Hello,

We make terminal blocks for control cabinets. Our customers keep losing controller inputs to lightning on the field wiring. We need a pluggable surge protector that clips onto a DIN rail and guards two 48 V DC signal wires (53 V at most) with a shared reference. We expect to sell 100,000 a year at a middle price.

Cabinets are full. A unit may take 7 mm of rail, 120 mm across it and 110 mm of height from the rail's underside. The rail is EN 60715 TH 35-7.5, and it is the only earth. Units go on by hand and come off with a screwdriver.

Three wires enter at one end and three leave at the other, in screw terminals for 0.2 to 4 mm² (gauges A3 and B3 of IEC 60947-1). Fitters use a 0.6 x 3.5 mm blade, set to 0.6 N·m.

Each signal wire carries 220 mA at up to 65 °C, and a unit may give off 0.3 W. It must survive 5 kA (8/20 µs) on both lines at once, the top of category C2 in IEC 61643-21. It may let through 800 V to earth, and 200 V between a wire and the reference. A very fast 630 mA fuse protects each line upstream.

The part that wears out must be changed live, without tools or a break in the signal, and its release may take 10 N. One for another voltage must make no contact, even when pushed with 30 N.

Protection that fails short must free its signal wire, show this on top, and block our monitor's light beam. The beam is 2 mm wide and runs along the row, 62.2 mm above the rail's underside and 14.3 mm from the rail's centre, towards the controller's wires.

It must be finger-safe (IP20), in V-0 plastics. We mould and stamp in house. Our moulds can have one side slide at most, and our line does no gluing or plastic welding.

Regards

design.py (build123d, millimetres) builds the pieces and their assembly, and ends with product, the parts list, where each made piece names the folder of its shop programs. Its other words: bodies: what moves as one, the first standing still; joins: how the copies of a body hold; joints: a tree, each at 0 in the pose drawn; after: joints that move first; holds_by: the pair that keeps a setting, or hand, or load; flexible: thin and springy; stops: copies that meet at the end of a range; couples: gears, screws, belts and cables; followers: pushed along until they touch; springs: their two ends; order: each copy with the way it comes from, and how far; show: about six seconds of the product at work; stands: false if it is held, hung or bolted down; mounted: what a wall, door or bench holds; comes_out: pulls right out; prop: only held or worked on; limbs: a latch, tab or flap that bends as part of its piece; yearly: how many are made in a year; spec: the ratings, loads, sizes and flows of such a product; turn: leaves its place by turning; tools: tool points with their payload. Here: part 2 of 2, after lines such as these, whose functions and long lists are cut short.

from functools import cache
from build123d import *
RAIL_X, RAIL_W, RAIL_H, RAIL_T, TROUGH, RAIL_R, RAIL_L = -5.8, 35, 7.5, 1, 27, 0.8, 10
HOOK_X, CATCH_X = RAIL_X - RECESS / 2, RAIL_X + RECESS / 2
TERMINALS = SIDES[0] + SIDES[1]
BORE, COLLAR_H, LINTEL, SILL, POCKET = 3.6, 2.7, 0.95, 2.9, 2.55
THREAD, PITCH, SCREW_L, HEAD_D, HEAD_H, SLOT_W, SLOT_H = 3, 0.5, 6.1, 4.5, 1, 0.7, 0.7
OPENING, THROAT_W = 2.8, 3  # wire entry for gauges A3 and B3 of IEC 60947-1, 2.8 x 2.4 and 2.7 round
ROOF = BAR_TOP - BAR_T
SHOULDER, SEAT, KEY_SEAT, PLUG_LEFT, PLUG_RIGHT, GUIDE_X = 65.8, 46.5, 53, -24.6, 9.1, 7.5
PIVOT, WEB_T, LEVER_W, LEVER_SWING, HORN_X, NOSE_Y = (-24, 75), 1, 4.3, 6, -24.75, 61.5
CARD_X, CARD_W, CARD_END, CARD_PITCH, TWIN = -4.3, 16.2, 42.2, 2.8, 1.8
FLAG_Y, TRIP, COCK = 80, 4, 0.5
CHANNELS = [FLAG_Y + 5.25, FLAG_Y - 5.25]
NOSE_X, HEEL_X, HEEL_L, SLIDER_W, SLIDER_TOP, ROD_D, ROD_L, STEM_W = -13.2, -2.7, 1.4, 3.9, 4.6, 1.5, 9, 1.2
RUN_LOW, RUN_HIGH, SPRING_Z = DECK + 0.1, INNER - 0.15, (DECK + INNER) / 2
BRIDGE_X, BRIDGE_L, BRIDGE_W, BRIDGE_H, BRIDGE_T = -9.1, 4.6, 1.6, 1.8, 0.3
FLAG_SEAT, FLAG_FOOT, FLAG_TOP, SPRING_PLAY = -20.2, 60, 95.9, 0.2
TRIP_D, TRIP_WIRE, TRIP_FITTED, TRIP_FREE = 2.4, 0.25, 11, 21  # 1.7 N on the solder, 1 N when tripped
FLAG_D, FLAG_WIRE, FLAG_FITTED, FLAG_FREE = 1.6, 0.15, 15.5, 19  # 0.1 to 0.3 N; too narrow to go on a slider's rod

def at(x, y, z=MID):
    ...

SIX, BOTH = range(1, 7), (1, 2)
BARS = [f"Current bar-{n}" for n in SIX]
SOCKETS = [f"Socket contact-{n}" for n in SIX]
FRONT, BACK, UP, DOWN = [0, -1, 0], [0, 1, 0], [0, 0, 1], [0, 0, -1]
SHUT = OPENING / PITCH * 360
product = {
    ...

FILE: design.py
    "joints": [
        # The hand holds the plug only on its way; seated, the latch and the sockets hold it
        {"name": "pull", "type": "slide", "on": "base", "moves": "plug", "at": at(CARD_X, SEAT), "axis": UP, "range": [0, 26], "comes_out": True,
         "after": {"latch": LEVER_SWING}, "holds_by": "hand"},
        {"name": "flag", "type": "slide", "on": "plug", "moves": "flag", "at": at(NOSE_X, FLAG_Y, SPRING_Z), "axis": [-1, 0, 0], "range": [0, TRIP]},
        # Low-melting solder, not friction, holds each bridge on its pads until a failed diode heats it; it trips once
        *[{"name": f"trip {n}", "type": "slide", "on": "plug", "moves": f"slider {n}", "at": at(BRIDGE_X, y, SPRING_Z), "axis": [-1, 0, 0], "range": [-COCK, TRIP],
           "holds_by": [f"Disconnect bridge-{n}", "Plug board-1"]} for n, y in zip(BOTH, CHANNELS)],
        # The lever overhangs terminal 4, whose screw is turned with the plug out.
        *[{"name": f"screw {n}", "type": "hinge", "on": "base", "moves": f"screw {n}", "at": at(x, y - COLLAR_H - HEAD_H / 2), "axis": DOWN, "range": [0, SHUT]}
          for n, (side, x, y) in zip(SIX, TERMINALS)],
        *[{"name": f"clamp {n}", "type": "slide", "on": "base", "moves": f"yoke {n}", "at": at(x, y + ROOF), "axis": UP, "range": [0, OPENING]}
          for n, (side, x, y) in zip(SIX, TERMINALS)]],
    "couples": [{"follows": f"clamp {n}", "drive": f"screw {n}", "ratio": PITCH / 360, "between": [f"Yoke-{n}", f"Clamp screw-{n}"]} for n in SIX],
    "followers": [{"joint": "flag", "between": ["Flag-1", "Trip slider-1", "Trip slider-2"], "toward": -1}],
    "stops": [
        {"joint": "pull", "at": 0, "between": ["Plug shell-1", "Base housing-1"]},
        {"joint": "latch", "at": LEVER_SWING, "between": ["Latch lever-1", "Plug shell-1"]},
        *[{"joint": f"trip {n}", "at": end, "between": [f"Trip slider-{n}", "Plug shell-1"]} for n in BOTH for end in (-COCK, TRIP)],
        *[{"joint": f"clamp {n}", "at": end, "between": [f"Yoke-{n}", other]} for n, bar in zip(SIX, BARS) for end, other in ((0, "Base housing-1"), (OPENING, bar))]],
    "springs": [
        *[{"copy": f"Trip spring-{n}", "from": ["plug", at(HEEL_X + TRIP_FITTED, y, SPRING_Z)], "to": [f"slider {n}", at(HEEL_X, y, SPRING_Z)]} for n, y in zip(BOTH, CHANNELS)],
        {"copy": "Flag spring-1", "from": ["plug", at(FLAG_SEAT, FLAG_Y, SPRING_Z)], "to": ["flag", at(FLAG_SEAT + FLAG_FITTED, FLAG_Y, SPRING_Z)]}],
    "order": [
        {"put": ["Base housing-1"]},
        *[{"group": f"clamp {n}", "steps": [{"put": [f"Yoke-{n}"]}, {"put": [f"Clamp screw-{n}"], "from": UP, "travel": 6}]} for n in SIX],
        {"group": "base circuit", "steps": [
            {"put": ["Base board-1"]},
            {"put": [*BARS, *SOCKETS, "Earth contact-1", "Earth gas tube-1"], "from": FRONT, "travel": 8},
            {"put": ["Earth contact-2"], "from": BACK, "travel": 8},
            *[{"put": [f"@clamp {n}"], "from": [side, 0, 0], "travel": 28} for n, (side, x, y) in zip(SIX, TERMINALS)]]},
        {"put": ["@base circuit"], "from": BACK, "travel": 12},
        {"put": ["Coding socket-1"], "from": BACK, "travel": 12},
        {"put": ["Base cover-1"], "from": BACK, "travel": 12},
        {"group": "plug circuit", "steps": [
            {"put": ["Plug board-1"]},
            {"put": ["Line gas tube-1", "Disconnect bridge-1", "Disconnect bridge-2"], "from": FRONT, "travel": 8}]},
        *[{"group": f"trip {n}", "steps": [{"put": [f"Trip slider-{n}"]}, {"put": [f"Trip spring-{n}"], "from": [1, 0, 0], "travel": 12}]} for n in BOTH],
        {"group": "plug", "steps": [  # the board goes in on two pins through its cocking holes
            {"put": ["Plug shell-1"]},
            *[{"put": copies, "from": BACK, "travel": 12} for copies in (
                ["Flag-1", "Latch lever-1", "Coding key-1"], ["Flag spring-1"], ["@trip 1"], ["@trip 2"], ["@plug circuit"], ["Plug cover-1"])]]},
        {"put": ["@plug"], "from": UP, "travel": 30},
        # It is the base that is swung onto the fixed rail
        {"put": ["Rail-1"], "turn": {"at": at(HOOK_X + 0.3, RAIL_H - RAIL_T / 2), "axis": BACK, "angle": 10}, "path": [[4.5, 0, -0.8], [0, 0, -12]]}],
    "show": [
        {"move": {"screw 1": SHUT, "screw 2": SHUT, "screw 3": SHUT}, "seconds": 1},
        {"move": {"latch": LEVER_SWING}, "seconds": 0.6},
        {"move": {"pull": 26}, "seconds": 1.5},
        {"move": {"pull": 0}, "seconds": 1.5},
        {"move": {"latch": 0}, "seconds": 0.4},
        {"move": {"trip 1": TRIP}, "seconds": 1}],
    "stands": False,
    "mounted": ["Rail-1"],
    "spec": {
        # The foot has a DIN foot's recess, slots and reach, but its belly dips into the trough and its strap runs 6.6 deep
        "size": [105.8, None, 100], "mates": [["Base housing-1", "DIN foot", at(RAIL_X, RAIL_H), DOWN], ["Rail-1", "DIN rail"]],
        "swap": {"pull": UP, "grip": "Plug shell-1", "release": "latch", "live": True, "tools": False},
        "loads": [{"joint": "screw 1", "newton_metres": 0.6}],
        # ka is a line's 8/20 surge current; lasting fault current is left to a very fast outside fuse of 630 mA at most
        "volts": 53, "amps": 0.22, "hz": 0, "ka": 5, "watts_lost": 0.16, "ip": 20}}
